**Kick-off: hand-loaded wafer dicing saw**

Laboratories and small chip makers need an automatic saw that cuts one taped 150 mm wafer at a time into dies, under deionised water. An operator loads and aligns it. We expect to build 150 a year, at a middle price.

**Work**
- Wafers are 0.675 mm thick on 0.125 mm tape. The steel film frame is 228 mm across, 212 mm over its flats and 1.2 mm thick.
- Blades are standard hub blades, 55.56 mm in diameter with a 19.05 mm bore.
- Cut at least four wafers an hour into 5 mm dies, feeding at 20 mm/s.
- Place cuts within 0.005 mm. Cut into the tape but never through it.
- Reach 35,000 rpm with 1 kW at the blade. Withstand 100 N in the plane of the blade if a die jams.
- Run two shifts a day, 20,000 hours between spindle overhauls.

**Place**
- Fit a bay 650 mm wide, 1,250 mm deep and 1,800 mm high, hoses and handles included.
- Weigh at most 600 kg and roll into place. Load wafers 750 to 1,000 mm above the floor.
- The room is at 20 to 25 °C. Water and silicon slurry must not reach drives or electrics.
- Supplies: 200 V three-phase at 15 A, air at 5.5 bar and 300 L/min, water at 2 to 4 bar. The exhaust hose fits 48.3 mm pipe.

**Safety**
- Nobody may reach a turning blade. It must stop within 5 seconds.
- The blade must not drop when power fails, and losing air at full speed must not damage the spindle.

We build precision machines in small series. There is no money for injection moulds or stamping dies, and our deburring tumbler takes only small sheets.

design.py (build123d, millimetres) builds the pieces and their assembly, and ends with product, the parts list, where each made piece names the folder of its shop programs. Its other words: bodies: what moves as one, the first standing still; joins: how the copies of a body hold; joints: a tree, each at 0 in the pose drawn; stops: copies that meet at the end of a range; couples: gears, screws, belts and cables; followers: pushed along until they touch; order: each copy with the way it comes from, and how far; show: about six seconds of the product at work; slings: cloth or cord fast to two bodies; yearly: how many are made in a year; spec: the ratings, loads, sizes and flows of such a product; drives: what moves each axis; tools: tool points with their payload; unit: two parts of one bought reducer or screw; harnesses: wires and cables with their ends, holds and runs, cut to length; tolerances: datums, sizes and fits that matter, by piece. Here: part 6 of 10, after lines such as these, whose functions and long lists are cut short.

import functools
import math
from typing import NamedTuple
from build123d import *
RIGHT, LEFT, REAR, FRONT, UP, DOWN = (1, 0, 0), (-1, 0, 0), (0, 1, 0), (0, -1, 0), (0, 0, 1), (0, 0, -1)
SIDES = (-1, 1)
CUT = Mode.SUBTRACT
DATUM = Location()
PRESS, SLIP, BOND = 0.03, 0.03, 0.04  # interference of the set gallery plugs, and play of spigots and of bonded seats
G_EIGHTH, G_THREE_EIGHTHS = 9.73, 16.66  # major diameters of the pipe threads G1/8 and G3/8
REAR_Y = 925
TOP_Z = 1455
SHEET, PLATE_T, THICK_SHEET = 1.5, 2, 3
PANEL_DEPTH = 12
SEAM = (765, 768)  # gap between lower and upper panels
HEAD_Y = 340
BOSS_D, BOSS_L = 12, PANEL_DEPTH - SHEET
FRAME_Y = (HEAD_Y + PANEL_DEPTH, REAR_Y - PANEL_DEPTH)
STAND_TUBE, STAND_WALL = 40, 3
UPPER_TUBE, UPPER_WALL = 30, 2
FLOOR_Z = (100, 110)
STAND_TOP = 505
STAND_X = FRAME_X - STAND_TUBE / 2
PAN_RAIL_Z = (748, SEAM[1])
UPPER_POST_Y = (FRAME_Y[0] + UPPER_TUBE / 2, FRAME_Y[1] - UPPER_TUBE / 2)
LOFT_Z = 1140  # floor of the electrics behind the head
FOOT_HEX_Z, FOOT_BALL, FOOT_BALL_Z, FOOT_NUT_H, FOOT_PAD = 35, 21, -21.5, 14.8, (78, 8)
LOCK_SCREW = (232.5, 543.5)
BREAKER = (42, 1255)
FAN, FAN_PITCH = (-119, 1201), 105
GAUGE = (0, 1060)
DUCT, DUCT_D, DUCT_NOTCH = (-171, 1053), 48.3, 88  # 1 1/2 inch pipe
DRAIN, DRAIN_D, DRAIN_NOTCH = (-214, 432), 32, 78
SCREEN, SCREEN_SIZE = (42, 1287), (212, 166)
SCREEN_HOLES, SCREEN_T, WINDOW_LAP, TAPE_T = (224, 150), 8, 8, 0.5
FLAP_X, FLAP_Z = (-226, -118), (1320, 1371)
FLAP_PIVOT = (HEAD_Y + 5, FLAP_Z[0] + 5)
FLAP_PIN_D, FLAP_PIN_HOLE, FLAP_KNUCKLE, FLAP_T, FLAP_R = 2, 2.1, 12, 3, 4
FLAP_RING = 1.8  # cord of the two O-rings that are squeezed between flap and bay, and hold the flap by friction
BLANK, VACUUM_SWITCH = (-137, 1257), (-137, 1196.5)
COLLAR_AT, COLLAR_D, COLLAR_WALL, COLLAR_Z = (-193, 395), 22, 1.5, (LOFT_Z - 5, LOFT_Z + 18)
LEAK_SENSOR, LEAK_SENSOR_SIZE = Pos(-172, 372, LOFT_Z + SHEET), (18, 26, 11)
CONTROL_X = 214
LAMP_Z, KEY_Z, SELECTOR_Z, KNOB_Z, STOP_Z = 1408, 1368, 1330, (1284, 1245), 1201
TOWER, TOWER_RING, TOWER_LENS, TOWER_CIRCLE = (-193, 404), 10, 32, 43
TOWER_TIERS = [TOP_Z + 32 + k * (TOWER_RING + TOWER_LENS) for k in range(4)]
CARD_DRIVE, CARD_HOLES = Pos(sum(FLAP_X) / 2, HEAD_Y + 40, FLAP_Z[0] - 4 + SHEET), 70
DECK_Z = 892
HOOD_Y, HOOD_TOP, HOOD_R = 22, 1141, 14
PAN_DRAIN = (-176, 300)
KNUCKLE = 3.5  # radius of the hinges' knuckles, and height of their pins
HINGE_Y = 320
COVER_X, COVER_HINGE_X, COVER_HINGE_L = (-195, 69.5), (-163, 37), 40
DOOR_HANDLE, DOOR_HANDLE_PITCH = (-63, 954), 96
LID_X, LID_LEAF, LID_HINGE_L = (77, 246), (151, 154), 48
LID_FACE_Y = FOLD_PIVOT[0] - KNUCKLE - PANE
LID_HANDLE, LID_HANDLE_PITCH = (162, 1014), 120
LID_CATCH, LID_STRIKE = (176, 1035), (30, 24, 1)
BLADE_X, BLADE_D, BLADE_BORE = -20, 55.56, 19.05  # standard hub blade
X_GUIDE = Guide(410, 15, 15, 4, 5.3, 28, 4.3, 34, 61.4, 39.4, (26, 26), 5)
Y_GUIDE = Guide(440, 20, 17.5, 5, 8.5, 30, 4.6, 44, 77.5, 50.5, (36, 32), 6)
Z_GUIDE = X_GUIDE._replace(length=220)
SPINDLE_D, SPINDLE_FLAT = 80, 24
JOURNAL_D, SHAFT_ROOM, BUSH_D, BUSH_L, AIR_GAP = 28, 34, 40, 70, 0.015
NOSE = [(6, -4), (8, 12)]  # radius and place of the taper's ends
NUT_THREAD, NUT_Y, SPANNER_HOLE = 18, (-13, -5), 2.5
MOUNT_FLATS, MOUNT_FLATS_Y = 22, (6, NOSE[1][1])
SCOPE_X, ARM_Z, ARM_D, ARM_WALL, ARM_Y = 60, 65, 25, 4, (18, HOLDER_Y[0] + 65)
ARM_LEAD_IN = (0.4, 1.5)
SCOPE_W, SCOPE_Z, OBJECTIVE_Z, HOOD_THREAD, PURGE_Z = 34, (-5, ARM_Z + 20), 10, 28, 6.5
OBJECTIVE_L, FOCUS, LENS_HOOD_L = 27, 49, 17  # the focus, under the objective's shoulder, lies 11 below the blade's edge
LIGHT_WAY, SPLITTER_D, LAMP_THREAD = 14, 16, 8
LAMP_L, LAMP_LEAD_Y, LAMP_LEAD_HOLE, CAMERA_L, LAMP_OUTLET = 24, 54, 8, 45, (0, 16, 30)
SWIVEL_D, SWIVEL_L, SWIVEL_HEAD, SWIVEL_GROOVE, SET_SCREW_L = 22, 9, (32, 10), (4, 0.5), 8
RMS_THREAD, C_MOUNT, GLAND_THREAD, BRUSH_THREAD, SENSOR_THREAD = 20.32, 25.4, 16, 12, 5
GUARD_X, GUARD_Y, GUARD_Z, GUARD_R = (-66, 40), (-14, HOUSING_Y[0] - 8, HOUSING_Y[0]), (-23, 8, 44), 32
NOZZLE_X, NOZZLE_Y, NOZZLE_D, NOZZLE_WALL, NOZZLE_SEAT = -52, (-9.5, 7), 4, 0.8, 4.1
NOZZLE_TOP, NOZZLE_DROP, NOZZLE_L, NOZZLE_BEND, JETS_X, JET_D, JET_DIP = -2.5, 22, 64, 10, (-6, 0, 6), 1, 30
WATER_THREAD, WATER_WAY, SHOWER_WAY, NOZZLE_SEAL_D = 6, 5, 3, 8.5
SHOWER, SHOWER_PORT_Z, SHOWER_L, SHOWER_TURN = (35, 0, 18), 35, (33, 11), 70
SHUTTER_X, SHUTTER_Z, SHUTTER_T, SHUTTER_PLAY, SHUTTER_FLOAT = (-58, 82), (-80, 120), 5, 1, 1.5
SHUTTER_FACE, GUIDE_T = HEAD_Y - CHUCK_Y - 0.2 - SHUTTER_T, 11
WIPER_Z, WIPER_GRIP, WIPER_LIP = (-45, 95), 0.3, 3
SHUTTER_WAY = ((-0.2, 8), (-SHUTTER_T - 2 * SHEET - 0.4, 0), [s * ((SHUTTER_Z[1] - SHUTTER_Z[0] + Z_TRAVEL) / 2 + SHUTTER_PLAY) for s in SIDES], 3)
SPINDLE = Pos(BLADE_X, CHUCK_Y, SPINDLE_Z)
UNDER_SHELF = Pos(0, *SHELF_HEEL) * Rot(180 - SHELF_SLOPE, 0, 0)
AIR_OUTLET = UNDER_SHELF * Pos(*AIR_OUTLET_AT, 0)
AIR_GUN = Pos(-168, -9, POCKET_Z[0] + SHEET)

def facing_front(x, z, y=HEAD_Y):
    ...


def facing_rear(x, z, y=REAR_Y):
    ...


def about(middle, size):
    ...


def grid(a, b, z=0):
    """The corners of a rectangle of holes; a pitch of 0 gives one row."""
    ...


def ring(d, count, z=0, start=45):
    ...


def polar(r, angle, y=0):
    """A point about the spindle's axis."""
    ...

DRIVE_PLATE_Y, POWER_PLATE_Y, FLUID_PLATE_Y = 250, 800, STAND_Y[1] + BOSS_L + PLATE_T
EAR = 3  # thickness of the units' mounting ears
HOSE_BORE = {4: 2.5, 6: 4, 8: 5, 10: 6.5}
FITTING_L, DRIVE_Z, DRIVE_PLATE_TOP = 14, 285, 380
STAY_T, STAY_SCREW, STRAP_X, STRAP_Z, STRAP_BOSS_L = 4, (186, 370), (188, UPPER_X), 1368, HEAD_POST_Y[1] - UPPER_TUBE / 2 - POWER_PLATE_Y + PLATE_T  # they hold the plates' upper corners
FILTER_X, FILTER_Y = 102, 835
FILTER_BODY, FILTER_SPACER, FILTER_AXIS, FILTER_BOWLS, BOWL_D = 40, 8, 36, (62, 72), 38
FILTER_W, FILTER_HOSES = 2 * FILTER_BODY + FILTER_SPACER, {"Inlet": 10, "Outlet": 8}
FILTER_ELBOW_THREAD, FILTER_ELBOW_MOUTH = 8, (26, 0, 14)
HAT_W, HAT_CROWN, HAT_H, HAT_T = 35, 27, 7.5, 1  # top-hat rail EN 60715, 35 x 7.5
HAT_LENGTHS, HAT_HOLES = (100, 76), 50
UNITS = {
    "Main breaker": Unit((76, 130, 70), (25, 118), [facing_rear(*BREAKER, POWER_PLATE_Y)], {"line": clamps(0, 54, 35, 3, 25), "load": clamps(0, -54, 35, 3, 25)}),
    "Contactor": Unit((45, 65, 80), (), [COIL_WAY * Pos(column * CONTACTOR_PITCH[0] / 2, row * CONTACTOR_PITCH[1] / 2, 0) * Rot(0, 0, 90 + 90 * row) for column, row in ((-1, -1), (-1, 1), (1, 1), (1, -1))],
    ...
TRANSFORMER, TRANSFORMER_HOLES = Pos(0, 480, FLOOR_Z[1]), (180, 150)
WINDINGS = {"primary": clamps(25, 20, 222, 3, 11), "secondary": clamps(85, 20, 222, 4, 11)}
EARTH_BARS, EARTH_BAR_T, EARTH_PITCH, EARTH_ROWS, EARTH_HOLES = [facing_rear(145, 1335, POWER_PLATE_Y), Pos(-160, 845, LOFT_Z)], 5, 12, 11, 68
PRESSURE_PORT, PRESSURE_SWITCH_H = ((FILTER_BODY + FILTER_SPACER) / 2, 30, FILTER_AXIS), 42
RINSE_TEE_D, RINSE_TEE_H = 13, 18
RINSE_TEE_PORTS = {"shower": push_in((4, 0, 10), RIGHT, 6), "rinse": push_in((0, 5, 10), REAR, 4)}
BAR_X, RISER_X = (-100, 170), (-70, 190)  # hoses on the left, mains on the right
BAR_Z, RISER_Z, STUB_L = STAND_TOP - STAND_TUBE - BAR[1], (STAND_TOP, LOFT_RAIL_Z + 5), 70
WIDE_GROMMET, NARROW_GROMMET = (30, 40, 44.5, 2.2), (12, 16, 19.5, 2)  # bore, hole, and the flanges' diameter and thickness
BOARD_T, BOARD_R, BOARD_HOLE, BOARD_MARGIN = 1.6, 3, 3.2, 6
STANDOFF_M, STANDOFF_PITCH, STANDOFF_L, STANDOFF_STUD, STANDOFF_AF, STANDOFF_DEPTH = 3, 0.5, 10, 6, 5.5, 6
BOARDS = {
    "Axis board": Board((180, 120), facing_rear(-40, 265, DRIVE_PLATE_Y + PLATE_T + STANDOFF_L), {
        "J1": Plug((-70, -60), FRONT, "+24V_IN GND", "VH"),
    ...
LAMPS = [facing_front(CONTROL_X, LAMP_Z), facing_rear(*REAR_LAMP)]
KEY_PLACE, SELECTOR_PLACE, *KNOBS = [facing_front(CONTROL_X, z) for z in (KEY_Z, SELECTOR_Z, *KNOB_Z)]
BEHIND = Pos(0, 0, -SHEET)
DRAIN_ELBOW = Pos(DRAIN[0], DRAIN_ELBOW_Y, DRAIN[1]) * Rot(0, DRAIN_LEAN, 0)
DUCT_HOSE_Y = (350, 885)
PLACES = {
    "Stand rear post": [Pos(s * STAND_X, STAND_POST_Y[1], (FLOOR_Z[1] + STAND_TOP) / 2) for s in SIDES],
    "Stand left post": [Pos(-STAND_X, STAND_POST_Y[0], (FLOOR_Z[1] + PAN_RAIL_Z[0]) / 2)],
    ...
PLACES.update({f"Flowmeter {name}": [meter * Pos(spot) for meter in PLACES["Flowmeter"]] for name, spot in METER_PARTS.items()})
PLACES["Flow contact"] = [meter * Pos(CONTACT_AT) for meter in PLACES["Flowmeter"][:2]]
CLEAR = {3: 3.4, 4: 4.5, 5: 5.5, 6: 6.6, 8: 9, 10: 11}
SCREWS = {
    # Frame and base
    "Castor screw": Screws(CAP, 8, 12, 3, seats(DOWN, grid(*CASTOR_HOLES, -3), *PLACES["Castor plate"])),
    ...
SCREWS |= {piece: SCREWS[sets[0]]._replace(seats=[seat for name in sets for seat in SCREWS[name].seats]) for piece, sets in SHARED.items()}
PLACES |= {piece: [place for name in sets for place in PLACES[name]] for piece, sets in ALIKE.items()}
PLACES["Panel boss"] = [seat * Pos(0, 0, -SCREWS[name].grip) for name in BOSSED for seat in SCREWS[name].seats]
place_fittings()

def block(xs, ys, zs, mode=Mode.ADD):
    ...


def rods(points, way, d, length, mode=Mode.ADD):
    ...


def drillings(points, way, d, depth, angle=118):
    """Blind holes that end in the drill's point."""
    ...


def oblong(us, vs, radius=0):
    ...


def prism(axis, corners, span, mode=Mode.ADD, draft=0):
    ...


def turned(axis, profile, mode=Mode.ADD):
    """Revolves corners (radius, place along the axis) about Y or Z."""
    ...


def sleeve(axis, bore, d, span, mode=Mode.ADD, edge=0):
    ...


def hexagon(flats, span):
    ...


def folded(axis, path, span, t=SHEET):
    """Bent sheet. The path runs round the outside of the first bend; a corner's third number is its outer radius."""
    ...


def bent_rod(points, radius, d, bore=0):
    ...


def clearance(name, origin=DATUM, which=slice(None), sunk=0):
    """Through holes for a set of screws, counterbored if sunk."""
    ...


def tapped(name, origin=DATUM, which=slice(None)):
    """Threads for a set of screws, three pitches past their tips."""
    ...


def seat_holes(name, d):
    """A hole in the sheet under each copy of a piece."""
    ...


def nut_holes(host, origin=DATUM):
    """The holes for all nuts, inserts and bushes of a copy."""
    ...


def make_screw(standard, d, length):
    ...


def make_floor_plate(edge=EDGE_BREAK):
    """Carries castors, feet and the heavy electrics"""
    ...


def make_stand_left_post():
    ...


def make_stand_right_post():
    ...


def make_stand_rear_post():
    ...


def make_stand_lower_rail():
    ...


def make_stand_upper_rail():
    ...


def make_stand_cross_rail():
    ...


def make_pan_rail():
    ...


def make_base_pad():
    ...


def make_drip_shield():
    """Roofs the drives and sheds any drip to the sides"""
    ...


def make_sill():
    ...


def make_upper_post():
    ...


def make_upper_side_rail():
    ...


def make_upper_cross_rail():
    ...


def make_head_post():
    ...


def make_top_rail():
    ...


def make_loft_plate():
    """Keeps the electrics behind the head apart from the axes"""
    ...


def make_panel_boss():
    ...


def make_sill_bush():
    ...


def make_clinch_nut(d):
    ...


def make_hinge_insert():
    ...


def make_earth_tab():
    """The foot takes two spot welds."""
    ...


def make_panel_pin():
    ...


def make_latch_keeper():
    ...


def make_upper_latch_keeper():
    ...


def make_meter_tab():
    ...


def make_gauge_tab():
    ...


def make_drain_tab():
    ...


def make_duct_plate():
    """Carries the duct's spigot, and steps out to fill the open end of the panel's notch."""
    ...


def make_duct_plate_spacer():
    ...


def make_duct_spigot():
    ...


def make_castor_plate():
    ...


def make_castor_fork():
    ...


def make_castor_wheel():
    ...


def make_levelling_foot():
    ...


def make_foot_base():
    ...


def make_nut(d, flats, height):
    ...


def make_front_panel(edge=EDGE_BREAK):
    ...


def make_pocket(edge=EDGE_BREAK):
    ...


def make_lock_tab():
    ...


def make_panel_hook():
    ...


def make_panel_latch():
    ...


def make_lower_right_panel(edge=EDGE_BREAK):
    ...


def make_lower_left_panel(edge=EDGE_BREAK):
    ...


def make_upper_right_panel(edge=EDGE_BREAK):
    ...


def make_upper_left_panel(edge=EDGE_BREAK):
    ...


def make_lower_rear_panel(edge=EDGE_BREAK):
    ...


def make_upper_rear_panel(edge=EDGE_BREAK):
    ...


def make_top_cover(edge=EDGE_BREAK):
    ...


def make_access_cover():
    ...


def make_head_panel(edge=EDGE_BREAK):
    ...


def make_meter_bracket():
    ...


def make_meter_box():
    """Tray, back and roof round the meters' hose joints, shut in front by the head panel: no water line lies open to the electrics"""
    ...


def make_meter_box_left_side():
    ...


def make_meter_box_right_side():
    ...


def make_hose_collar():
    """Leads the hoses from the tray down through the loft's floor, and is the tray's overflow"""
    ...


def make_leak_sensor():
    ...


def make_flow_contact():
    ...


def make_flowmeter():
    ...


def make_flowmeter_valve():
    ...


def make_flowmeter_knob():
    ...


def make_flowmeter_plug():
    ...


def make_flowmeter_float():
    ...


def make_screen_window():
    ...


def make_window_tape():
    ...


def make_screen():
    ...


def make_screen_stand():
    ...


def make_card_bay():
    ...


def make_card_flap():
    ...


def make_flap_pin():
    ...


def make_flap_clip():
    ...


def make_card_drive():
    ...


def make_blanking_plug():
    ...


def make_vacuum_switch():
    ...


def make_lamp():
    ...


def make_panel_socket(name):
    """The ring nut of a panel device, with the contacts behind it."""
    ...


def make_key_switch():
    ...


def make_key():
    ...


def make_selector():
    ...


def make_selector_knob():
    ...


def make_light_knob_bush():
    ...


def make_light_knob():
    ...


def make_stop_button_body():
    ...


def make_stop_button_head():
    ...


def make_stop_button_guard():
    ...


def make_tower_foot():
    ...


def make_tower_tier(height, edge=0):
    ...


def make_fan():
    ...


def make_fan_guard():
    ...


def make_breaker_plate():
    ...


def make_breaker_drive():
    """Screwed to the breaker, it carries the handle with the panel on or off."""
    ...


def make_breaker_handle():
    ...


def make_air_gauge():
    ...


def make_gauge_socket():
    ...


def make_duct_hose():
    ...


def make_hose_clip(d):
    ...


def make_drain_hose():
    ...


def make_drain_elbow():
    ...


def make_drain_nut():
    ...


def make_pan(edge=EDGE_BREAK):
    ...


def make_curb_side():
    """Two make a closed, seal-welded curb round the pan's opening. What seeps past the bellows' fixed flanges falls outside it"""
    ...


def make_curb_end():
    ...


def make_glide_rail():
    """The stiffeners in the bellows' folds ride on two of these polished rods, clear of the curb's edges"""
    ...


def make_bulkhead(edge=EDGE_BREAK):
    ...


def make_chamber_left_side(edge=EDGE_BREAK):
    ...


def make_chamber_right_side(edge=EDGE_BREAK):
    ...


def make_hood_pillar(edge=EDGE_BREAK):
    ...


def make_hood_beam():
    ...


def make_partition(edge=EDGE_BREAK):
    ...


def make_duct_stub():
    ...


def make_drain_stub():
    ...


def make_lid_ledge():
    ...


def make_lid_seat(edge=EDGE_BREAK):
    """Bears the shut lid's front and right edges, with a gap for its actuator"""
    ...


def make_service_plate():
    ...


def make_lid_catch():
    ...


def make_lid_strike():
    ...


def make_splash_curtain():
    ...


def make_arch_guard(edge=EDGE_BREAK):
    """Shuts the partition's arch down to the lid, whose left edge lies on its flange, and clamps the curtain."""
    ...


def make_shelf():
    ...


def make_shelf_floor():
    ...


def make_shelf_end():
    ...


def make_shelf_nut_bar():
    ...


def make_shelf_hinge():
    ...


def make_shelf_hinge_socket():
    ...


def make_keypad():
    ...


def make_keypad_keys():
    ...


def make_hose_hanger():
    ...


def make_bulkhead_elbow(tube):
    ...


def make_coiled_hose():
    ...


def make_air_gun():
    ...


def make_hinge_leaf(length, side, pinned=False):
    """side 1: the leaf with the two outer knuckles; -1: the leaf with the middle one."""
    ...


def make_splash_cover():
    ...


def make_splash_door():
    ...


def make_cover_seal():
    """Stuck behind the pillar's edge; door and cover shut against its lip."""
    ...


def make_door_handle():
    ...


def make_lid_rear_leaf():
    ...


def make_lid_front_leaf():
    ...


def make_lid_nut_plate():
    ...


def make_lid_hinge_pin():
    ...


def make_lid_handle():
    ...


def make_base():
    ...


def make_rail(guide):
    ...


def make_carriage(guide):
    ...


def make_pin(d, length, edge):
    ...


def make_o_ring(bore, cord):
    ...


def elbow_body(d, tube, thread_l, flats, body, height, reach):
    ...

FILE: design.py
def make_blade_mount():
    """Seat of a 19.05 hub blade. Its thread is left-handed, so that the cut tightens the nut"""
    seat, crest, head = BLADE_BORE / 2 - 0.005, NUT_THREAD / 2, NOSE[0][1] - 4
    with BuildPart() as part:
        turned("Y", [(2.75, head), (4.75, head), (4.75, NUT_Y[0]), (crest, NUT_Y[0], -0.7), (crest, -4.5), (seat, -4.5, -0.3), (seat, 0), (22, 0), (22, 3), (13, 5), (13, NOSE[1][1], -0.5),
                     NOSE[1], NOSE[0], (NOSE[0][0], -5), (2.75, -5)])
        sleeve("Y", NUT_THREAD - 1.6, NUT_THREAD, (-6.5, -4.5), CUT)  # thread relief
        for side in SIDES:  # a spanner from below holds the shaft by these flats while the nut is turned
            block((side * MOUNT_FLATS / 2, side * MOUNT_FLATS), MOUNT_FLATS_Y, about(0, MOUNT_FLATS), CUT)
    return part.part


def make_blade():
    with BuildPart() as part:
        turned("Y", [(BLADE_BORE / 2, 0), (BLADE_D / 2, 0), (BLADE_D / 2, -0.1), (26.8, -0.1), (26.8, -0.6), (18, -5), (BLADE_BORE / 2, -5)])
    return part.part


def make_blade_nut():
    with BuildPart() as part:
        turned("Y", [(NUT_THREAD / 2, NUT_Y[1]), (17, NUT_Y[1], -0.3), (17, NUT_Y[0], -2), (NUT_THREAD / 2, NUT_Y[0])])
        drillings([(x, NUT_Y[0], z) for x, z, _ in ring(25, 4)], REAR, SPANNER_HOLE, 3)
    return part.part


def make_blade_guard():
    """One elbow on its back feeds the nozzle block, the other the shower"""
    with BuildPart() as part:
        prism("Y", oblong(GUARD_X, GUARD_Z[::2], 3), GUARD_Y[::2])
        block(GUARD_X, GUARD_Y[:2], GUARD_Z[:2], CUT)
        sleeve("Y", 0, 2 * GUARD_R, GUARD_Y[:2], CUT)
        sleeve("Y", 0, JOURNAL_D + 1, GUARD_Y[1:], CUT)  # spent air blows out through this gap
        rods([(NOZZLE_X, GUARD_Y[2], 0), (SHOWER[0], GUARD_Y[2], SHOWER_PORT_Z)], FRONT, WATER_THREAD, 8, CUT)
        rods([(SHOWER[0], GUARD_Y[2], SHOWER_PORT_Z)], FRONT, WATER_WAY, GUARD_Y[2] + 3, CUT)
        rods([(*SHOWER[:2], GUARD_Z[1])], UP, SHOWER_WAY, SHOWER_PORT_Z - GUARD_Z[1], CUT)
        rods([SHOWER], DOWN, NOZZLE_SEAT, SHOWER[2] - GUARD_Z[1], CUT)
        clearance("Guard screw", SPINDLE)
        tapped("Guard cover screw", SPINDLE)
        tapped("Nozzle block screw", SPINDLE)
    return part.part


def make_nozzle_block():
    """Comes away to the left with both nozzles for a blade change"""
    with BuildPart() as part:
        block(about(NOZZLE_X, 28), GUARD_Y[:2], about(0, 2 * GUARD_Z[1] - 0.4))
        rods([(NOZZLE_X, GUARD_Y[1], 0)], FRONT, NOZZLE_SEAL_D, 0.75, CUT)
        rods([(NOZZLE_X, GUARD_Y[1], 0)], FRONT, WATER_WAY, GUARD_Y[1] - NOZZLE_Y[0] + 2.5, CUT)
        rods([(NOZZLE_X, y, 0) for y in NOZZLE_Y], DOWN, NOZZLE_SEAT, GUARD_Z[1], CUT)
        clearance("Nozzle block screw", SPINDLE)
    return part.part


def make_guard_cover():
    with BuildPart() as part:
        prism("Y", oblong(GUARD_X, GUARD_Z[1:], 3), (GUARD_Y[0] - THICK_SHEET, GUARD_Y[0]))
        clearance("Guard cover screw", SPINDLE)
    return part.part


def make_front_nozzle():
    """Its jets dip to meet the blade's rim in the cut"""
    with BuildPart() as part:
        bent_rod([(0, 0, NOZZLE_TOP), (0, 0, -NOZZLE_DROP), (NOZZLE_L, 0, -NOZZLE_DROP)], NOZZLE_BEND, NOZZLE_D, NOZZLE_D - 2 * NOZZLE_WALL)
        rods([(x - NOZZLE_X, 0, -NOZZLE_DROP) for x in JETS_X], Vector(REAR).rotate(Axis.X, -JET_DIP), JET_D, NOZZLE_D, CUT)
    return part.part


def make_rear_nozzle():
    with BuildPart() as part:
        add(make_front_nozzle())
        mirror(about=Plane.XZ, mode=Mode.REPLACE)
    return part.part


def make_shower_nozzle():
    """Aims at the blade's edge where it enters the cut"""
    knee = Vector(0, 0, -SHOWER_L[0])
    with BuildPart() as part:
        bent_rod([(0, 0, 0), knee, knee + Vector(polar(SHOWER_L[1], -90 - SHOWER_TURN))], NOZZLE_BEND, NOZZLE_D, NOZZLE_D - 2 * NOZZLE_WALL)
    return part.part


def make_nozzle_plug():
    with BuildPart() as part:
        sleeve("Z", 0, NOZZLE_D - 2 * NOZZLE_WALL - 0.1, (0, 5))
    return part.part


def arm_skin():
    """The ground outside of the microscope's arm, with a lead-in at each end."""
    r, (drop, run) = (ARM_D - 0.05) / 2, ARM_LEAD_IN
    return [(r - drop, ARM_Y[0]), (r, ARM_Y[0] + run), (r, ARM_Y[1] - run), (r - drop, ARM_Y[1])]


def make_microscope_arm():
    bore = ARM_D / 2 - ARM_WALL
    with BuildPart() as part:
        turned("Y", [(bore, ARM_Y[0]), *arm_skin(), (bore, ARM_Y[1])])
        rods([(0, LAMP_LEAD_Y, 0)], UP, LAMP_LEAD_HOLE, ARM_D, CUT)  # the lamp's lead
        tapped("Arm screw", SPINDLE * Pos(SCOPE_X, 0, ARM_Z))
    return part.part


def make_lamp_lead_bush():
    r = LAMP_LEAD_HOLE / 2
    with BuildPart() as part:
        turned("Z", [(1.6, -ARM_WALL - 2), (r, -ARM_WALL - 2, -0.8), (r, 0), (r + 1.5, 0), (r + 1.5, 1.5, 1), (1.6, 1.5)])
    return part.part


def make_microscope_body():
    """The lamp in the arm's socket lights the wafer through the splitter and the objective"""
    (low, top), back = SCOPE_Z, ARM_Y[0]
    with BuildPart() as part:
        prism("X", [(-back, low), (back, low), (back, 25, 8), (40, 45), (40, top), (-back, top)], about(SCOPE_X, SCOPE_W))
        rods([(SCOPE_X, back, ARM_Z)], REAR, ARM_D, 22, CUT)
        rods([(SCOPE_X, back, ARM_Z)], FRONT, LAMP_THREAD, back, CUT)
        for d, start, end in ((HOOD_THREAD, low, low + 7), (HOOD_THREAD - 1, low, OBJECTIVE_Z), (RMS_THREAD, OBJECTIVE_Z, OBJECTIVE_Z + 7), (LIGHT_WAY, low, top), (SPLITTER_D, ARM_Z - SPLITTER_D / 2, top), (SWIVEL_D, top - SWIVEL_L - 0.5, top)):
            rods([(SCOPE_X, 0, start)], UP, d, end - start, CUT)
        for way in (FRONT, LEFT):  # for the set screws that lock the camera's swivel
            rods([(SCOPE_X, 0, top - SWIVEL_L / 2)], way, 4, back, CUT)
        rods([(SCOPE_X, -back, PURGE_Z)], REAR, 5, 7, CUT)  # air into the hood
        clearance("Arm screw", SPINDLE, slice(1))
    return part.part


def make_lens_hood():
    """Air blows out through its mouth and keeps spray off the lens"""
    crest = HOOD_THREAD / 2
    with BuildPart() as part:
        turned("Z", [(12.5, 6), (crest, 6, -0.6), (crest, 0), (16, 0, -0.3), (16, 5 - LENS_HOOD_L), (14, -LENS_HOOD_L), (5, -LENS_HOOD_L), (5, 2 - LENS_HOOD_L), (12.5, 2 - LENS_HOOD_L)])
        sleeve("Z", HOOD_THREAD - 1.4, HOOD_THREAD, (0, 2), CUT)  # thread relief
    return part.part


def make_beam_splitter():
    with BuildPart() as part:
        sleeve("Z", 0, SPLITTER_D - 0.1, about(0, SPLITTER_D))
        for way in (UP, DOWN, REAR):
            rods([Vector(way) * 5], way, 9, 4, CUT)
    return part.part


def make_spot_lamp():
    with BuildPart() as part:
        turned("Z", [(0, -8), (4, -8), (4, 0), (6, 0), (6, LAMP_L, 1), (0, LAMP_L)])
    return part.part


def make_objective():
    with BuildPart() as part:
        turned("Z", [(0, 1 - OBJECTIVE_L), (6, 1 - OBJECTIVE_L), (6, -OBJECTIVE_L), (8, -OBJECTIVE_L), (12, 7 - OBJECTIVE_L), (12, 0), (RMS_THREAD / 2, 0), (RMS_THREAD / 2, 5), (0, 5)])
    return part.part


def make_camera_swivel():
    """The camera is screwed tight into it. Both turn until a street runs along the hairline over the X stroke, and two set screws lock them in the groove"""
    r, (head, top), (width, depth) = (SWIVEL_D - BOND) / 2, SWIVEL_HEAD, SWIVEL_GROOVE
    with BuildPart() as part:
        turned("Z", [(SPLITTER_D / 2, -SWIVEL_L), (r, -SWIVEL_L, -0.5), (r, 0), (head / 2, 0), (head / 2, top, -0.5), (SPLITTER_D / 2, top)])
        sleeve("Z", SWIVEL_D - 2 * depth, head, about(-SWIVEL_L / 2, width), CUT)
        rods([(0, 0, top)], DOWN, C_MOUNT, 7, CUT)
    return part.part


def make_camera():
    with BuildPart() as part:
        turned("Z", [(0, -5), (12.7, -5), (12.7, 0), (14.5, 0), (14.5, CAMERA_L, 2), (0, CAMERA_L)])
        rods([(0, 0, CAMERA_L)], DOWN, 9, 6, CUT)
        block(about(0, 9), (12, LAMP_OUTLET[1]), about(LAMP_OUTLET[2], 7))
    return part.part


def shutter_layer(ys, zs, gap, drop=0):
    """A sheet that floats sideways in the guides, with this gap round the spindle's housing and the microscope's arm."""
    prism("Y", oblong((SHUTTER_X[0] + SHUTTER_FLOAT, SHUTTER_X[1] - SHUTTER_FLOAT), zs, SHUTTER_WAY[3]), ys)
    rods([(0, ys[0], -drop)], REAR, SPINDLE_D + 2 * gap, ys[1] - ys[0], CUT)
    block(about(0, SPINDLE_D), ys, (zs[0], -SPINDLE_FLAT - gap - drop))
    rods([(SCOPE_X, ys[0], ARM_Z)], REAR, ARM_D + 2 * (gap + drop), ys[1] - ys[0], CUT)


def make_splash_shutter():
    """Rides on the spindle and closes its slot in the bulkhead"""
    with BuildPart() as part:
        shutter_layer((SHUTTER_FACE, SHUTTER_FACE + SHUTTER_T), SHUTTER_Z, 0.5, 0.4)
        tapped("Wiper screw", SPINDLE)
    return part.part


def make_shutter_wiper():
    """Strips water and silicon dust off the housing and the arm before they pass the bulkhead"""
    with BuildPart() as part:
        shutter_layer((SHUTTER_FACE - SHEET, SHUTTER_FACE), WIPER_Z, -WIPER_GRIP)
        clearance("Wiper screw", SPINDLE)
    return part.part


def make_wiper_plate():
    with BuildPart() as part:
        shutter_layer((SHUTTER_FACE - 2 * SHEET, SHUTTER_FACE - SHEET), WIPER_Z, WIPER_LIP)
        clearance("Wiper screw", SPINDLE)
    return part.part


def make_shutter_guide():
    xs, ys, zs, radius = SHUTTER_WAY
    with BuildPart() as part:
        block((-7.5, 5), (-GUIDE_T, 0), (zs[0] - 5, zs[1] + 5))
        prism("Y", oblong(xs, zs, radius), ys, CUT)
        clearance("Shutter guide screw", PLACES["Shutter guide"][0], slice(2))
    return part.part


# ---- Electric and fluid plates
def make_power_plate():
    with BuildPart() as part:
        folded("X", [(POWER_PLATE_Y, 1380), (POWER_PLATE_Y, LOFT_Z), (POWER_PLATE_Y - 32, LOFT_Z)], about(0, 400), PLATE_T)
        clearance("Loft screw", which=slice(2, 4))
        nut_holes("Power plate-1")
        seat_holes("Wire grommet", NARROW_GROMMET[1])
    return part.part


def make_drive_plate():
    with BuildPart() as part:
        folded("X", [(DRIVE_PLATE_Y, DRIVE_PLATE_TOP), (DRIVE_PLATE_Y, FLOOR_Z[1]), (DRIVE_PLATE_Y + 28, FLOOR_Z[1])], about(0, 384), PLATE_T)
        clearance("Drive plate screw")
        clearance("Stay screw")
        nut_holes("Drive plate-1")
        seat_holes("Plate grommet", WIDE_GROMMET[1])
    return part.part


def make_plate_stay():
    """Stands between the stand's side rails"""
    (x, z), (inner, outer), low, high = STAY_SCREW, about(STAND_X, 30), FLOOR_Z[1] + STAND_TUBE, STAND_TOP - STAND_TUBE
    with BuildPart() as part:
        prism("Y", [(inner, low), (outer, low), (outer, high), (inner, high), (inner, z + 15, 5), (x - 10, z + 15, 5), (x - 10, z - 15, 5), (inner, z - 15, 5)], about(0, STAY_T))
        tapped("Stay screw", PLACES["Plate stay"][1], slice(1, 2))
    return part.part


def make_plate_strap():
    with BuildPart() as part:
        prism("Z", oblong(about(0, STRAP_X[1] - STRAP_X[0] + 20), about(0, 20), 3), (0, THICK_SHEET))
        clearance("Strap screw", PLACES["Plate strap"][0], slice(2))
    return part.part


def make_strap_boss():
    with BuildPart() as part:
        sleeve("Z", 0, BOSS_D, (-STRAP_BOSS_L, 0))
        tapped("Strap screw", PLACES["Strap boss"][0], slice(1, 2))
    return part.part


def make_fluid_plate():
    with BuildPart() as part:
        prism("Y", oblong(about(0, 360), (FLOOR_Z[1], STAND_TOP), 4), (FLUID_PLATE_Y - PLATE_T, FLUID_PLATE_Y))
        clearance("Fluid plate screw")
        nut_holes("Fluid plate-1")
        seat_holes("Plate grommet", WIDE_GROMMET[1])
        prism("Y", oblong(about(BAR_X[1], 44), (BAR_Z - 36, BAR_Z + 8), 8), (FLUID_PLATE_Y - PLATE_T, FLUID_PLATE_Y), CUT)  # way of the mains cables
    return part.part


def make_filter_bracket():
    front, low, high = FILTER_Y - THICK_SHEET, STAND_TOP + UPPER_TUBE, PAN_RAIL_Z[0]
    with BuildPart() as part:
        folded("X", [(UPPER_POST_Y[1], low), (front, low), (front, high), (UPPER_POST_Y[1], high)], about(FILTER_X, 40), THICK_SHEET)
        tapped("Filter set screw")
    return part.part


def connections(ports):
    """Push-in fittings, wire entries, plug sockets and lead outlets."""
    for port in ports.values():
        inward = -Vector(port.out)
        if port.by == "fitting":
            rods([port.at], inward, port.size + 3, FITTING_L)
            rods([Vector(port.at) + inward * 3], inward, port.size + 5, FITTING_L - 3)
            rods([port.at], inward, port.size + 0.2, FITTING_L, CUT)
            rods([port.at], inward, HOSE_BORE[port.size], FITTING_L)  # insert that backs the soft hose
            rods([port.at], inward, HOSE_BORE[port.size] - 0.8, FITTING_L, CUT)
        elif port.by.startswith("pluggable"):
            with Locations(Plane(port.at, port.row, port.out).location):
                Box(port.poles * port.size + 1, 9, 16, mode=CUT)
        else:
            rods(pole_places(port), inward, min(0.7 * port.size, 7), 6, CUT)


def pole_places(port):
    return [Vector(port.at) + Vector(port.row) * (k - (port.poles - 1) / 2) * port.size for k in range(port.poles)]


def case(name, depth=None):
    """The body of a bought unit between its two mounting ears."""
    (width, height, full), holes = UNITS[name][:2]
    block(about(0, width), about(0, height), (0, EAR))
    block(about(0, width), about(0, holes[1] - 10), (EAR, depth or full))
    rods(grid(*holes), UP, CLEAR[4], EAR, CUT)
    connections(UNITS[name].ports)


def make_case(name):
    with BuildPart() as part:
        case(name)
    return part.part


def make_mounting_rail(length):
    half = [(HAT_CROWN / 2, 0), (HAT_CROWN / 2, HAT_H - HAT_T), (HAT_W / 2, HAT_H - HAT_T), (HAT_W / 2, HAT_H), (HAT_CROWN / 2 - HAT_T, HAT_H), (HAT_CROWN / 2 - HAT_T, HAT_T)]
    with BuildPart() as part:
        prism("X", half + [(-y, z) for y, z in half[::-1]], about(0, length))
        rods(grid(HAT_HOLES, 0), UP, CLEAR[4], HAT_T, CUT)
    return part.part


def clip_on_case(name):
    """The body of a bought unit whose two sprung catches hook behind the flanges of a top-hat rail."""
    (width, height, depth), edge, under = UNITS[name].size, HAT_W / 2, HAT_H - HAT_T
    half = [(edge + 0.4, EAR), (edge - 0.5, under - 0.5), (edge - 0.5, under), (edge, under), (edge, HAT_H)]
    block(about(0, width), about(0, height), (EAR, depth))
    prism("X", half + [(-y, z) for y, z in half[::-1]], about(0, width), CUT)
    for side in SIDES:
        block(about(0, width), (side * (edge + 1.2), side * (edge + 2.2)), (EAR, HAT_H + 4), CUT)
        block(about(0, width), (side * (edge - 0.8), side * edge), (HAT_H, HAT_H + 4), CUT)
    connections(UNITS[name].ports)


def make_switchgear(name):
    (width, height, depth), holes, _, ports = UNITS[name]
    mains = [port for role, port in ports.items() if role != "coil"]
    shoulder, step = max(0.7 * depth, mains[0].at[2] + 8), abs(mains[0].at[1]) - 12
    with BuildPart() as part:
        (case if holes else clip_on_case)(name)
        screws_at = [(pole.X, math.copysign(step + 6, pole.Y), shoulder) for port in mains for pole in pole_places(port)]
        for side in SIDES:
            block(about(0, width), (side * step, side * height), (shoulder + 6, depth), CUT)
        with Locations(*screws_at):  # a bay for each terminal, between barriers
            Box(mains[0].size - 1.5, 12, 6, align=(Align.CENTER, Align.CENTER, Align.MIN), mode=CUT)
        rods(screws_at, UP, 7, 2.5)
        with Locations(*[(x, y, z + 2.5) for x, y, z in screws_at]):
            Box(7, 1, 2, mode=CUT)
    return part.part


def make_contactor():
    width, _, depth = UNITS["Contactor"].size
    with BuildPart() as part:
        add(make_switchgear("Contactor"))
        block(about(0, 22), about(0, 10), (depth - 4, depth), CUT)  # window with the armature's flag
        block(about(-4, 8), about(0, 7), (depth - 4, depth - 1))
        with Locations(*[(s * width / 2, y, 30) for s in SIDES for y in (-12, 0, 12)]):  # vents of the coil
            Box(2, 4, 24, mode=CUT)
    return part.part


def make_circuit_protector():
    width, height, depth = UNITS["Circuit protector"].size
    with BuildPart() as part:
        add(make_switchgear("Circuit protector"))
        block(about(0, width), about(0, height), (depth - 8, depth), CUT)
        prism("X", [(-6, depth - 8), (6, depth - 8), (10, depth, 1), (5, depth, 1)], about(0, width - 8))  # toggle over both poles
    return part.part


def make_finned_case(name):
    (width, _, depth), holes = UNITS[name][:2]
    with BuildPart() as part:
        case(name)
        with Locations(*[(x, 0, EAR + depth / 6) for x in range(7 - width // 2, width // 2 - 4, 7)]):  # heat sink
            Box(4, holes[1] - 10, depth / 3 - 4, mode=CUT)
        block((-width / 2 + 4, -width / 2 + 16), about(0, holes[1] - 40), (depth - 3, depth), CUT)
        with Locations(*[(10 - width / 2, y, depth - 2) for y in range(-30, 31, 12)]):  # switches and lamps
            Box(7, 7, 2)
        with Locations(*[(s * width / 2, y, 0.7 * depth) for s in SIDES for y in range(-32, 33, 8)]):  # louvres
            Box(2, 3, 0.3 * depth, mode=CUT)
    return part.part


def make_main_breaker():
    with BuildPart() as part:
        add(make_switchgear("Main breaker"))
        sleeve("Z", 11.5, 50, (70, 84))
        tapped("Breaker drive screw", PLACES["Main breaker"][0])
    return part.part


def make_breaker_shaft():
    with BuildPart() as part:
        sleeve("Z", 0, 11.4, (70, 84))
        block(about(0, 8), about(0, 8), (84, REAR_Y - POWER_PLATE_Y + 20))
    return part.part


def make_earth_bar():
    with BuildPart() as part:
        block(about(0, 80), about(0, 22), (0, EARTH_BAR_T))
        rods(grid(EARTH_PITCH, EARTH_ROWS, EARTH_BAR_T) + grid(3 * EARTH_PITCH, EARTH_ROWS, EARTH_BAR_T), UP, 7, 3)
        rods(grid(EARTH_HOLES, 0), UP, CLEAR[4], EARTH_BAR_T, CUT)
    return part.part


def make_transformer():
    with BuildPart() as part:
        block(about(0, 210), about(0, 175), (0, EAR))
        block(about(0, 240), about(0, 70), (EAR, 210))
        for z in (24, 189):  # clamping bars of the yokes
            block(about(0, 240), about(0, 80), about(z, 36))
        for x in (-82, 0, 82):
            prism("Z", oblong(about(x, 78), about(0, 120), 18), (48, 165))
            rods([(x, -46, z) for z in (24, 189)], REAR, 13, 92)
        rods(grid(*TRANSFORMER_HOLES), UP, CLEAR[8], EAR, CUT)
        block((0, 115), about(0, 40), (210, 234))  # terminals
        connections(WINDINGS)
    return part.part


def make_air_filter_set():
    """Filter-regulator and mist separator on one spacer, each with a pierced guard round its bowl."""
    (x, top, axis), ((_, height, depth), holes), r = PRESSURE_PORT, UNITS["Air filter set"][:2], BOWL_D / 2
    with BuildPart() as part:
        prism("Z", oblong(about(0, 20), about(0, height), 4), (0, EAR))
        block(about(0, FILTER_SPACER), about(0, 2 * top - 4), (EAR, depth + 2))
        for side, bowl in zip(SIDES, FILTER_BOWLS):
            prism("Y", oblong(about(side * x, FILTER_BODY), about(axis, 2 * (depth - axis)), -2), about(0, 2 * top))
            with BuildPart(mode=Mode.PRIVATE) as guard:
                turned("Y", [(0, 0), (r, 0), (r, -bowl, 12), (6, -bowl), (6, -bowl - 10, -1), (0, -bowl - 10)])
                for row in range(3):
                    for u, v, _ in ring(BOWL_D, 6, 0, 30 * row):
                        rods([(u, 17 + 9 * row - bowl, v)], (-u, 0, -v), 7, 2, CUT)
            add(Pos(side * x, -top, axis) * guard.part)
            rods([(side * FILTER_W / 2, 0, axis)], (-side, 0, 0), G_THREE_EIGHTHS, FILTER_ELBOW_THREAD + 2, CUT)
        rods([(-x, top, axis)], REAR, 28, 14)  # regulator's bonnet and knob
        rods([(-x, top + 14, axis)], REAR, 34, 28)
        rods([(u - x, top + 20, axis + v) for u, v, _ in ring(36, 10)], REAR, 5, 22, CUT)
        rods([(-x, 0, depth)], DOWN, 9, 2, CUT)  # plugged gauge port
        prism("Z", oblong(about(x, 30), about(-4, 16), 3), (depth - 4, depth), CUT)
        rods([PRESSURE_PORT], FRONT, G_EIGHTH, 8, CUT)
        rods(grid(*holes), UP, CLEAR[4], EAR, CUT)
    return part.part


def make_air_receiver():
    """Behind its check valve it keeps the spindle's shaft afloat while the inverter brakes it"""
    (d, length, height), holes, _, ports = UNITS["Air receiver"]
    with BuildPart() as part:
        prism("Z", oblong(about(0, d), about(0, length), 8), (0, EAR))
        turned("Z", [(0, EAR), (d / 2 - 10, EAR), (d / 2 - 10, 16), (d / 2, 30, 20), (d / 2, height, 30), (0, height)])
        rods(grid(*holes), UP, CLEAR[4], EAR, CUT)
        connections(ports)
    return part.part


def make_filter_elbow(name):
    reach, _, height = FILTER_ELBOW_MOUTH
    return elbow_body(G_THREE_EIGHTHS, FILTER_HOSES[name], FILTER_ELBOW_THREAD, 19, 17, height, reach)


def make_pressure_switch():
    with BuildPart() as part:
        sleeve("Z", 3, G_EIGHTH, (-6, 0))
        hexagon(14, (0, 6))
        prism("Z", oblong(about(0, 18), about(0, 23), 2), (6, PRESSURE_SWITCH_H))
    return part.part


def make_air_valve_block():
    width, _, depth = UNITS["Air valve block"].size
    with BuildPart() as part:
        case("Air valve block")
        with Locations(*grid(0, 20, depth)):  # between the three valves
            Box(width, 1.5, depth, mode=CUT)
        rods([(-15, y, depth) for y in (-20, 0, 20)], UP, 5, 1.5)  # hand overrides
    return part.part


def make_rinse_tee():
    stem = UNITS["Water valve"].ports["out"].size
    with BuildPart() as part:
        turned("Z", [(0, 1), (RINSE_TEE_D / 2, 1, -1), (RINSE_TEE_D / 2, RINSE_TEE_H, 2), (0, RINSE_TEE_H)])
        sleeve("Z", HOSE_BORE[stem], stem, (-FITTING_L, 1))
        connections(RINSE_TEE_PORTS)
    return part.part

def make_water_regulator():
    width, _, depth = UNITS["Water regulator"].size
    with BuildPart() as part:
        case("Water regulator", 54)
        turned("Z", [(0, 54), (20, 54), (13, 72), (7, 72), (7, depth), (0, depth)])  # bonnet and stem
        hexagon(46, (depth - 22, depth - 2))
        rods([(width / 2, 0, 38)], RIGHT, 28, 14)  # gauge
        rods([(width / 2 + 12, 0, 38)], RIGHT, 24, 2, CUT)
    return part.part


def make_standoff():
    up, down = (Align.CENTER, Align.CENTER, Align.MIN), (Align.CENTER, Align.CENTER, Align.MAX)
    with BuildPart() as standoff:
        Cylinder(0.59 * STANDOFF_AF, STANDOFF_L, align=up)
        chamfer(standoff.edges().filter_by(GeomType.CIRCLE), 0.08 * STANDOFF_AF)  # turned ends, which cut the hexagon's corners
        with BuildSketch():
            RegularPolygon(STANDOFF_AF / 2, 6, major_radius=False, rotation=30)
        extrude(amount=STANDOFF_L, mode=Mode.INTERSECT)
        with Locations((0, 0, STANDOFF_L)):
            Cylinder(STANDOFF_M / 2, STANDOFF_DEPTH, align=down, mode=Mode.SUBTRACT)  # female thread, at its major diameter
        Cylinder(STANDOFF_M / 2 - 0.65 * STANDOFF_PITCH, 1.5 * STANDOFF_PITCH, align=down)  # undercut
        with Locations((0, 0, -1.5 * STANDOFF_PITCH)):
            Cylinder(STANDOFF_M / 2, STANDOFF_STUD - 1.5 * STANDOFF_PITCH, align=down)  # stud
        chamfer(standoff.edges().group_by(Axis.Z)[0], 0.6 * STANDOFF_PITCH)
    return standoff.part


def make_water_valve():
    top = UNITS["Water valve"].size[2]
    with BuildPart() as part:
        case("Water valve", 35)
        prism("Z", oblong(about(0, 38), about(0, 38), 8), (35, top - 2))  # coil
        prism("Z", [(-13, -13), (13, -13), (13, 13), (5, 13), (5, 8), (-5, 8), (-5, 13), (-13, 13)], (top - 2, top))  # its spring clip
    return part.part


def make_board(name):
    board = BOARDS[name]
    with BuildPart() as part:
        prism("Z", oblong(about(0, board.size[0]), about(0, board.size[1]), BOARD_R), (0, BOARD_T))
        rods(board.holes(), UP, BOARD_HOLE, BOARD_T, CUT)
    return part.part


def placed(name, piece):
    return [place * piece for place in PLACES[name]]


def screws(name):
    return [seat * make_screw(*SCREWS[name][:3]) for seat in SCREWS[name].seats]


if __name__ == "__main__":
    assembly = Compound(children=[
        DATUM * make_floor_plate(),  # Floor plate-1
        *placed("Stand left post", make_stand_left_post()),  # Stand left post
        *placed("Stand right post", make_stand_right_post()),  # Stand right post
        *placed("Stand rear post", make_stand_rear_post()),  # Stand rear post
        *placed("Stand lower rail", make_stand_lower_rail()),  # Stand lower rail
        *placed("Stand upper rail", make_stand_upper_rail()),  # Stand upper rail
        *placed("Stand cross rail", make_stand_cross_rail()),  # Stand cross rail
        *placed("Pan rail", make_pan_rail()),  # Pan rail
        *placed("Base pad", make_base_pad()),  # Base pad
        DATUM * make_drip_shield(),  # Drip shield-1
        *placed("Sill", make_sill()),  # Sill
        *placed("Upper post", make_upper_post()),  # Upper post
        *placed("Upper side rail", make_upper_side_rail()),  # Upper side rail
        *placed("Upper cross rail", make_upper_cross_rail()),  # Upper cross rail
        *placed("Head post", make_head_post()),  # Head post
        *placed("Top rail", make_top_rail()),  # Top rail
        DATUM * make_loft_plate(),  # Loft plate-1
        *placed("Panel boss", make_panel_boss()),  # Panel boss
        *placed("Sill bush", make_sill_bush()),  # Sill bush
        *placed("Small clinch nut", make_clinch_nut(3)),  # Small clinch nut
        *placed("Clinch nut", make_clinch_nut(4)),  # Clinch nut
        *placed("Hinge insert", make_hinge_insert()),  # Hinge insert
        *placed("Earth tab", make_earth_tab()),  # Earth tab
        *placed("Panel pin", make_panel_pin()),  # Panel pin
        *placed("Latch keeper", make_latch_keeper()),  # Latch keeper
        PLACES["Panel latch"][2] * make_upper_latch_keeper(),  # Upper latch keeper-1
        PLACES["Flowmeter"][2] * make_meter_tab(),  # Meter tab-1
        facing_rear(*GAUGE, REAR_Y - 29) * make_gauge_tab(),  # Gauge tab-1
        facing_rear(*DRAIN, 895) * make_drain_tab(),  # Drain tab-1
        facing_rear(*DUCT, FRAME_Y[1]) * make_duct_plate(),  # Duct plate-1
        facing_rear(*DUCT, FRAME_Y[1]) * make_duct_plate_spacer(),  # Duct plate spacer-1
        facing_rear(*DUCT, 860) * make_duct_spigot(),  # Duct spigot-1
        *placed("Castor plate", make_castor_plate()),  # Castor plate
        *placed("Castor fork", make_castor_fork()),  # Castor fork
        *placed("Castor wheel", make_castor_wheel()),  # Castor wheel
        *placed("Levelling foot", make_levelling_foot()),  # Levelling foot
        *placed("Foot base", make_foot_base()),  # Foot base
        *placed("Foot pad", make_pin(*FOOT_PAD, 1)),  # Foot pad
        *placed("Foot nut", make_nut(16, 24, FOOT_NUT_H)),  # Foot nut
        DATUM * make_front_panel(),  # Front panel-1
        DATUM * make_pocket(),  # Pocket-1
        facing_front(*LOCK_SCREW, PANEL_DEPTH) * make_lock_tab(),  # Lock tab-1
        *placed("Panel hook", make_panel_hook()),  # Panel hook
        *placed("Panel latch", make_panel_latch()),  # Panel latch
        DATUM * make_lower_right_panel(),  # Lower right panel-1
        DATUM * make_lower_left_panel(),  # Lower left panel-1
        DATUM * make_upper_right_panel(),  # Upper right panel-1
        DATUM * make_upper_left_panel(),  # Upper left panel-1
        DATUM * make_lower_rear_panel(),  # Lower rear panel-1
        DATUM * make_upper_rear_panel(),  # Upper rear panel-1
        DATUM * make_top_cover(),  # Top cover-1
        DATUM * make_head_panel(),  # Head panel-1
        DATUM * make_access_cover(),  # Access cover-1
        DATUM * make_meter_bracket(),  # Meter bracket-1
        DATUM * make_meter_box(),  # Meter box-1
        DATUM * make_meter_box_left_side(),  # Meter box left side-1
        DATUM * make_meter_box_right_side(),  # Meter box right side-1
        Pos(*COLLAR_AT, COLLAR_Z[0]) * make_hose_collar(),  # Hose collar-1
        LEAK_SENSOR * make_leak_sensor(),  # Leak sensor-1
        *placed("Flow contact", make_flow_contact()),  # Flow contact
        *placed("Flowmeter", make_flowmeter()),  # Flowmeter
        *placed("Flowmeter knob", make_flowmeter_knob()),  # Flowmeter knob
        *placed("Flowmeter valve", make_flowmeter_valve()),  # Flowmeter valve
        *placed("Flowmeter plug", make_flowmeter_plug()),  # Flowmeter plug
        *placed("Flowmeter float", make_flowmeter_float()),  # Flowmeter float
        facing_front(*SCREEN, HEAD_Y + SHEET + TAPE_T) * make_window_tape(),  # Window tape-1
        facing_front(*SCREEN, HEAD_Y + 2 * SHEET + TAPE_T) * make_screen_window(),  # Screen window-1
        facing_front(*SCREEN, FRAME_Y[0]) * make_screen(),  # Screen-1
        DATUM * make_screen_stand(),  # Screen stand-1
        DATUM * make_card_bay(),  # Card bay-1
        Pos(sum(FLAP_X) / 2, *FLAP_PIVOT) * make_card_flap(),  # Card flap-1
        Pos(sum(FLAP_X) / 2, *FLAP_PIVOT) * Rot(0, 90, 0) * make_flap_pin(),  # Flap pin-1
        *placed("Flap clip", make_flap_clip()),  # Flap clip
        *placed("Flap ring", make_o_ring(FLAP_PIN_D, FLAP_RING)),  # Flap ring
        CARD_DRIVE * make_card_drive(),  # Card drive-1
        facing_front(*BLANK) * make_blanking_plug(),  # Blanking plug-1
        facing_front(*VACUUM_SWITCH) * make_vacuum_switch(),  # Vacuum switch-1
        LAMPS[0] * make_lamp(),  # Power lamp-1
        LAMPS[1] * make_lamp(),  # Mains lamp-1
        *placed("Lamp holder", make_panel_socket("Lamp holder")),  # Lamp holder
        KEY_PLACE * make_key_switch(),  # Key switch-1
        KEY_PLACE * make_key(),  # Key-1
        *placed("Key switch contacts", make_panel_socket("Key switch contacts")),  # Key switch contacts
        SELECTOR_PLACE * make_selector(),  # Selector-1
        SELECTOR_PLACE * make_selector_knob(),  # Selector knob-1
        *placed("Selector contacts", make_panel_socket("Selector contacts")),  # Selector contacts
        *placed("Light knob", make_light_knob()),  # Light knob
        *placed("Light knob bush", make_light_knob_bush()),  # Light knob bush
        *placed("Light potentiometer", make_panel_socket("Light potentiometer")),  # Light potentiometer
        *placed("Stop button body", make_stop_button_body()),  # Stop button body
        *placed("Stop button head", make_stop_button_head()),  # Stop button head
        *placed("Stop button contacts", make_panel_socket("Stop button contacts")),  # Stop button contacts
        facing_front(CONTROL_X, STOP_Z) * make_stop_button_guard(),  # Stop button guard-1
        Pos(*TOWER, TOP_Z) * make_tower_foot(),  # Tower foot-1
        *placed("Tower ring", make_tower_tier(TOWER_RING)),  # Tower ring
        Pos(*TOWER, TOWER_TIERS[0] + TOWER_RING) * make_tower_tier(TOWER_LENS),  # Tower green lens-1
        Pos(*TOWER, TOWER_TIERS[1] + TOWER_RING) * make_tower_tier(TOWER_LENS),  # Tower amber lens-1
        Pos(*TOWER, TOWER_TIERS[2] + TOWER_RING) * make_tower_tier(TOWER_LENS),  # Tower red lens-1
        Pos(*TOWER, TOWER_TIERS[3]) * make_tower_tier(TOWER_RING, 3),  # Tower cap-1
        facing_rear(*FAN) * BEHIND * make_fan(),  # Fan-1
        facing_rear(*FAN) * make_fan_guard(),  # Fan guard-1
        facing_rear(*BREAKER) * make_breaker_plate(),  # Breaker plate-1
        facing_rear(*BREAKER) * make_breaker_drive(),  # Breaker drive-1
        facing_rear(*BREAKER) * make_breaker_handle(),  # Breaker handle-1
        facing_rear(*GAUGE, REAR_Y - 29) * make_air_gauge(),  # Air gauge-1
        facing_rear(*GAUGE, REAR_Y - 31) * make_gauge_socket(),  # Gauge socket-1
        facing_rear(*DUCT, DUCT_HOSE_Y[0]) * make_duct_hose(),  # Duct hose-1
        *placed("Duct clip", make_hose_clip(DUCT_D + 4)),  # Duct clip
        facing_rear(*DUCT, FRAME_Y[1] + SHEET) * Rot(0, 0, -90) * make_hose_clip(DUCT_D),  # Spigot clip-1
        DATUM * make_drain_hose(),  # Drain hose-1
        *placed("Drain clip", make_hose_clip(DRAIN_D + 6)),  # Drain clip
        DRAIN_ELBOW * make_drain_elbow(),  # Drain elbow-1
        DRAIN_ELBOW * make_drain_nut(),  # Drain nut-1
        DATUM * make_pan(),  # Pan-1
        *placed("Curb side", make_curb_side()),  # Curb side
        *placed("Curb end", make_curb_end()),  # Curb end
        *placed("Glide rail", make_glide_rail()),  # Glide rail
        DATUM * make_bulkhead(),  # Bulkhead-1
        DATUM * make_chamber_left_side(),  # Chamber left side-1
        DATUM * make_chamber_right_side(),  # Chamber right side-1
        DATUM * make_hood_pillar(),  # Hood pillar-1
        DATUM * make_hood_beam(),  # Hood beam-1
        DATUM * make_partition(),  # Partition-1
        facing_rear(*DUCT, HEAD_Y + SHEET) * make_duct_stub(),  # Duct stub-1
        Pos(*PAN_DRAIN, SEAM[1]) * make_drain_stub(),  # Drain stub-1
        DATUM * make_lid_ledge(),  # Lid ledge-1
        DATUM * make_lid_seat(),  # Lid seat-1
        DATUM * make_service_plate(),  # Service plate-1
        facing_front(*LID_CATCH, HEAD_Y - SHEET) * make_lid_catch(),  # Lid catch-1
        facing_rear(*LID_CATCH, HINGE_Y - KNUCKLE) * make_lid_strike(),  # Lid strike-1
        DATUM * make_splash_curtain(),  # Splash curtain-1
        DATUM * make_arch_guard(),  # Arch guard-1
        DATUM * make_shelf(),  # Shelf-1
        UNDER_SHELF * make_shelf_floor(),  # Shelf floor-1
        *placed("Shelf end", make_shelf_end()),  # Shelf end
        *placed("Shelf nut bar", make_shelf_nut_bar()),  # Shelf nut bar
        *placed("Shelf hinge", make_shelf_hinge()),  # Shelf hinge
        *placed("Shelf hinge socket", make_shelf_hinge_socket()),  # Shelf hinge socket
        Pos(0, 0, DECK_Z) * make_keypad(),  # Keypad-1
        Pos(0, 0, DECK_Z + 1) * make_keypad_keys(),  # Keypad keys-1
        UNDER_SHELF * Pos(43, 34, 0) * make_hose_hanger(),  # Hose hanger-1
        AIR_OUTLET * make_bulkhead_elbow(6),  # Air outlet-1
        AIR_OUTLET * Pos(0, 0, -SHEET - 4) * make_nut(10, 14, 4),  # Air outlet nut-1
        DATUM * make_coiled_hose(),  # Coiled hose-1
        AIR_GUN * make_air_gun(),  # Air gun-1
        DATUM * make_splash_cover(),  # Splash cover-1
        DATUM * make_splash_door(),  # Splash door-1
        DATUM * make_cover_seal(),  # Cover seal-1
        *placed("Cover hinge fork", make_hinge_leaf(COVER_HINGE_L, 1, True)),  # Cover hinge fork
        *placed("Cover hinge eye", make_hinge_leaf(COVER_HINGE_L, -1)),  # Cover hinge eye
        facing_front(*DOOR_HANDLE, HOOD_Y) * make_door_handle(),  # Door handle-1
        DATUM * make_lid_rear_leaf(),  # Lid rear leaf-1
        DATUM * make_lid_front_leaf(),  # Lid front leaf-1
        *placed("Lid nut plate", make_lid_nut_plate()),  # Lid nut plate
        *placed("Lid hinge fork", make_hinge_leaf(LID_HINGE_L, 1)),  # Lid hinge fork
        *placed("Lid hinge eye", make_hinge_leaf(LID_HINGE_L, -1)),  # Lid hinge eye
        *placed("Lid hinge pin", make_lid_hinge_pin()),  # Lid hinge pin
        facing_front(*LID_HANDLE, LID_FACE_Y) * make_lid_handle(),  # Lid handle-1
        DATUM * make_base(),  # Base-1
        *placed("X rail", make_rail(X_GUIDE)),  # X rail
        *placed("X carriage", make_carriage(X_GUIDE)),  # X carriage
        *placed("Y rail", make_rail(Y_GUIDE)),  # Y rail
        *placed("Y carriage", make_carriage(Y_GUIDE)),  # Y carriage
        *placed("Z rail", make_rail(Z_GUIDE)),  # Z rail
        *placed("Z carriage", make_carriage(Z_GUIDE)),  # Z carriage
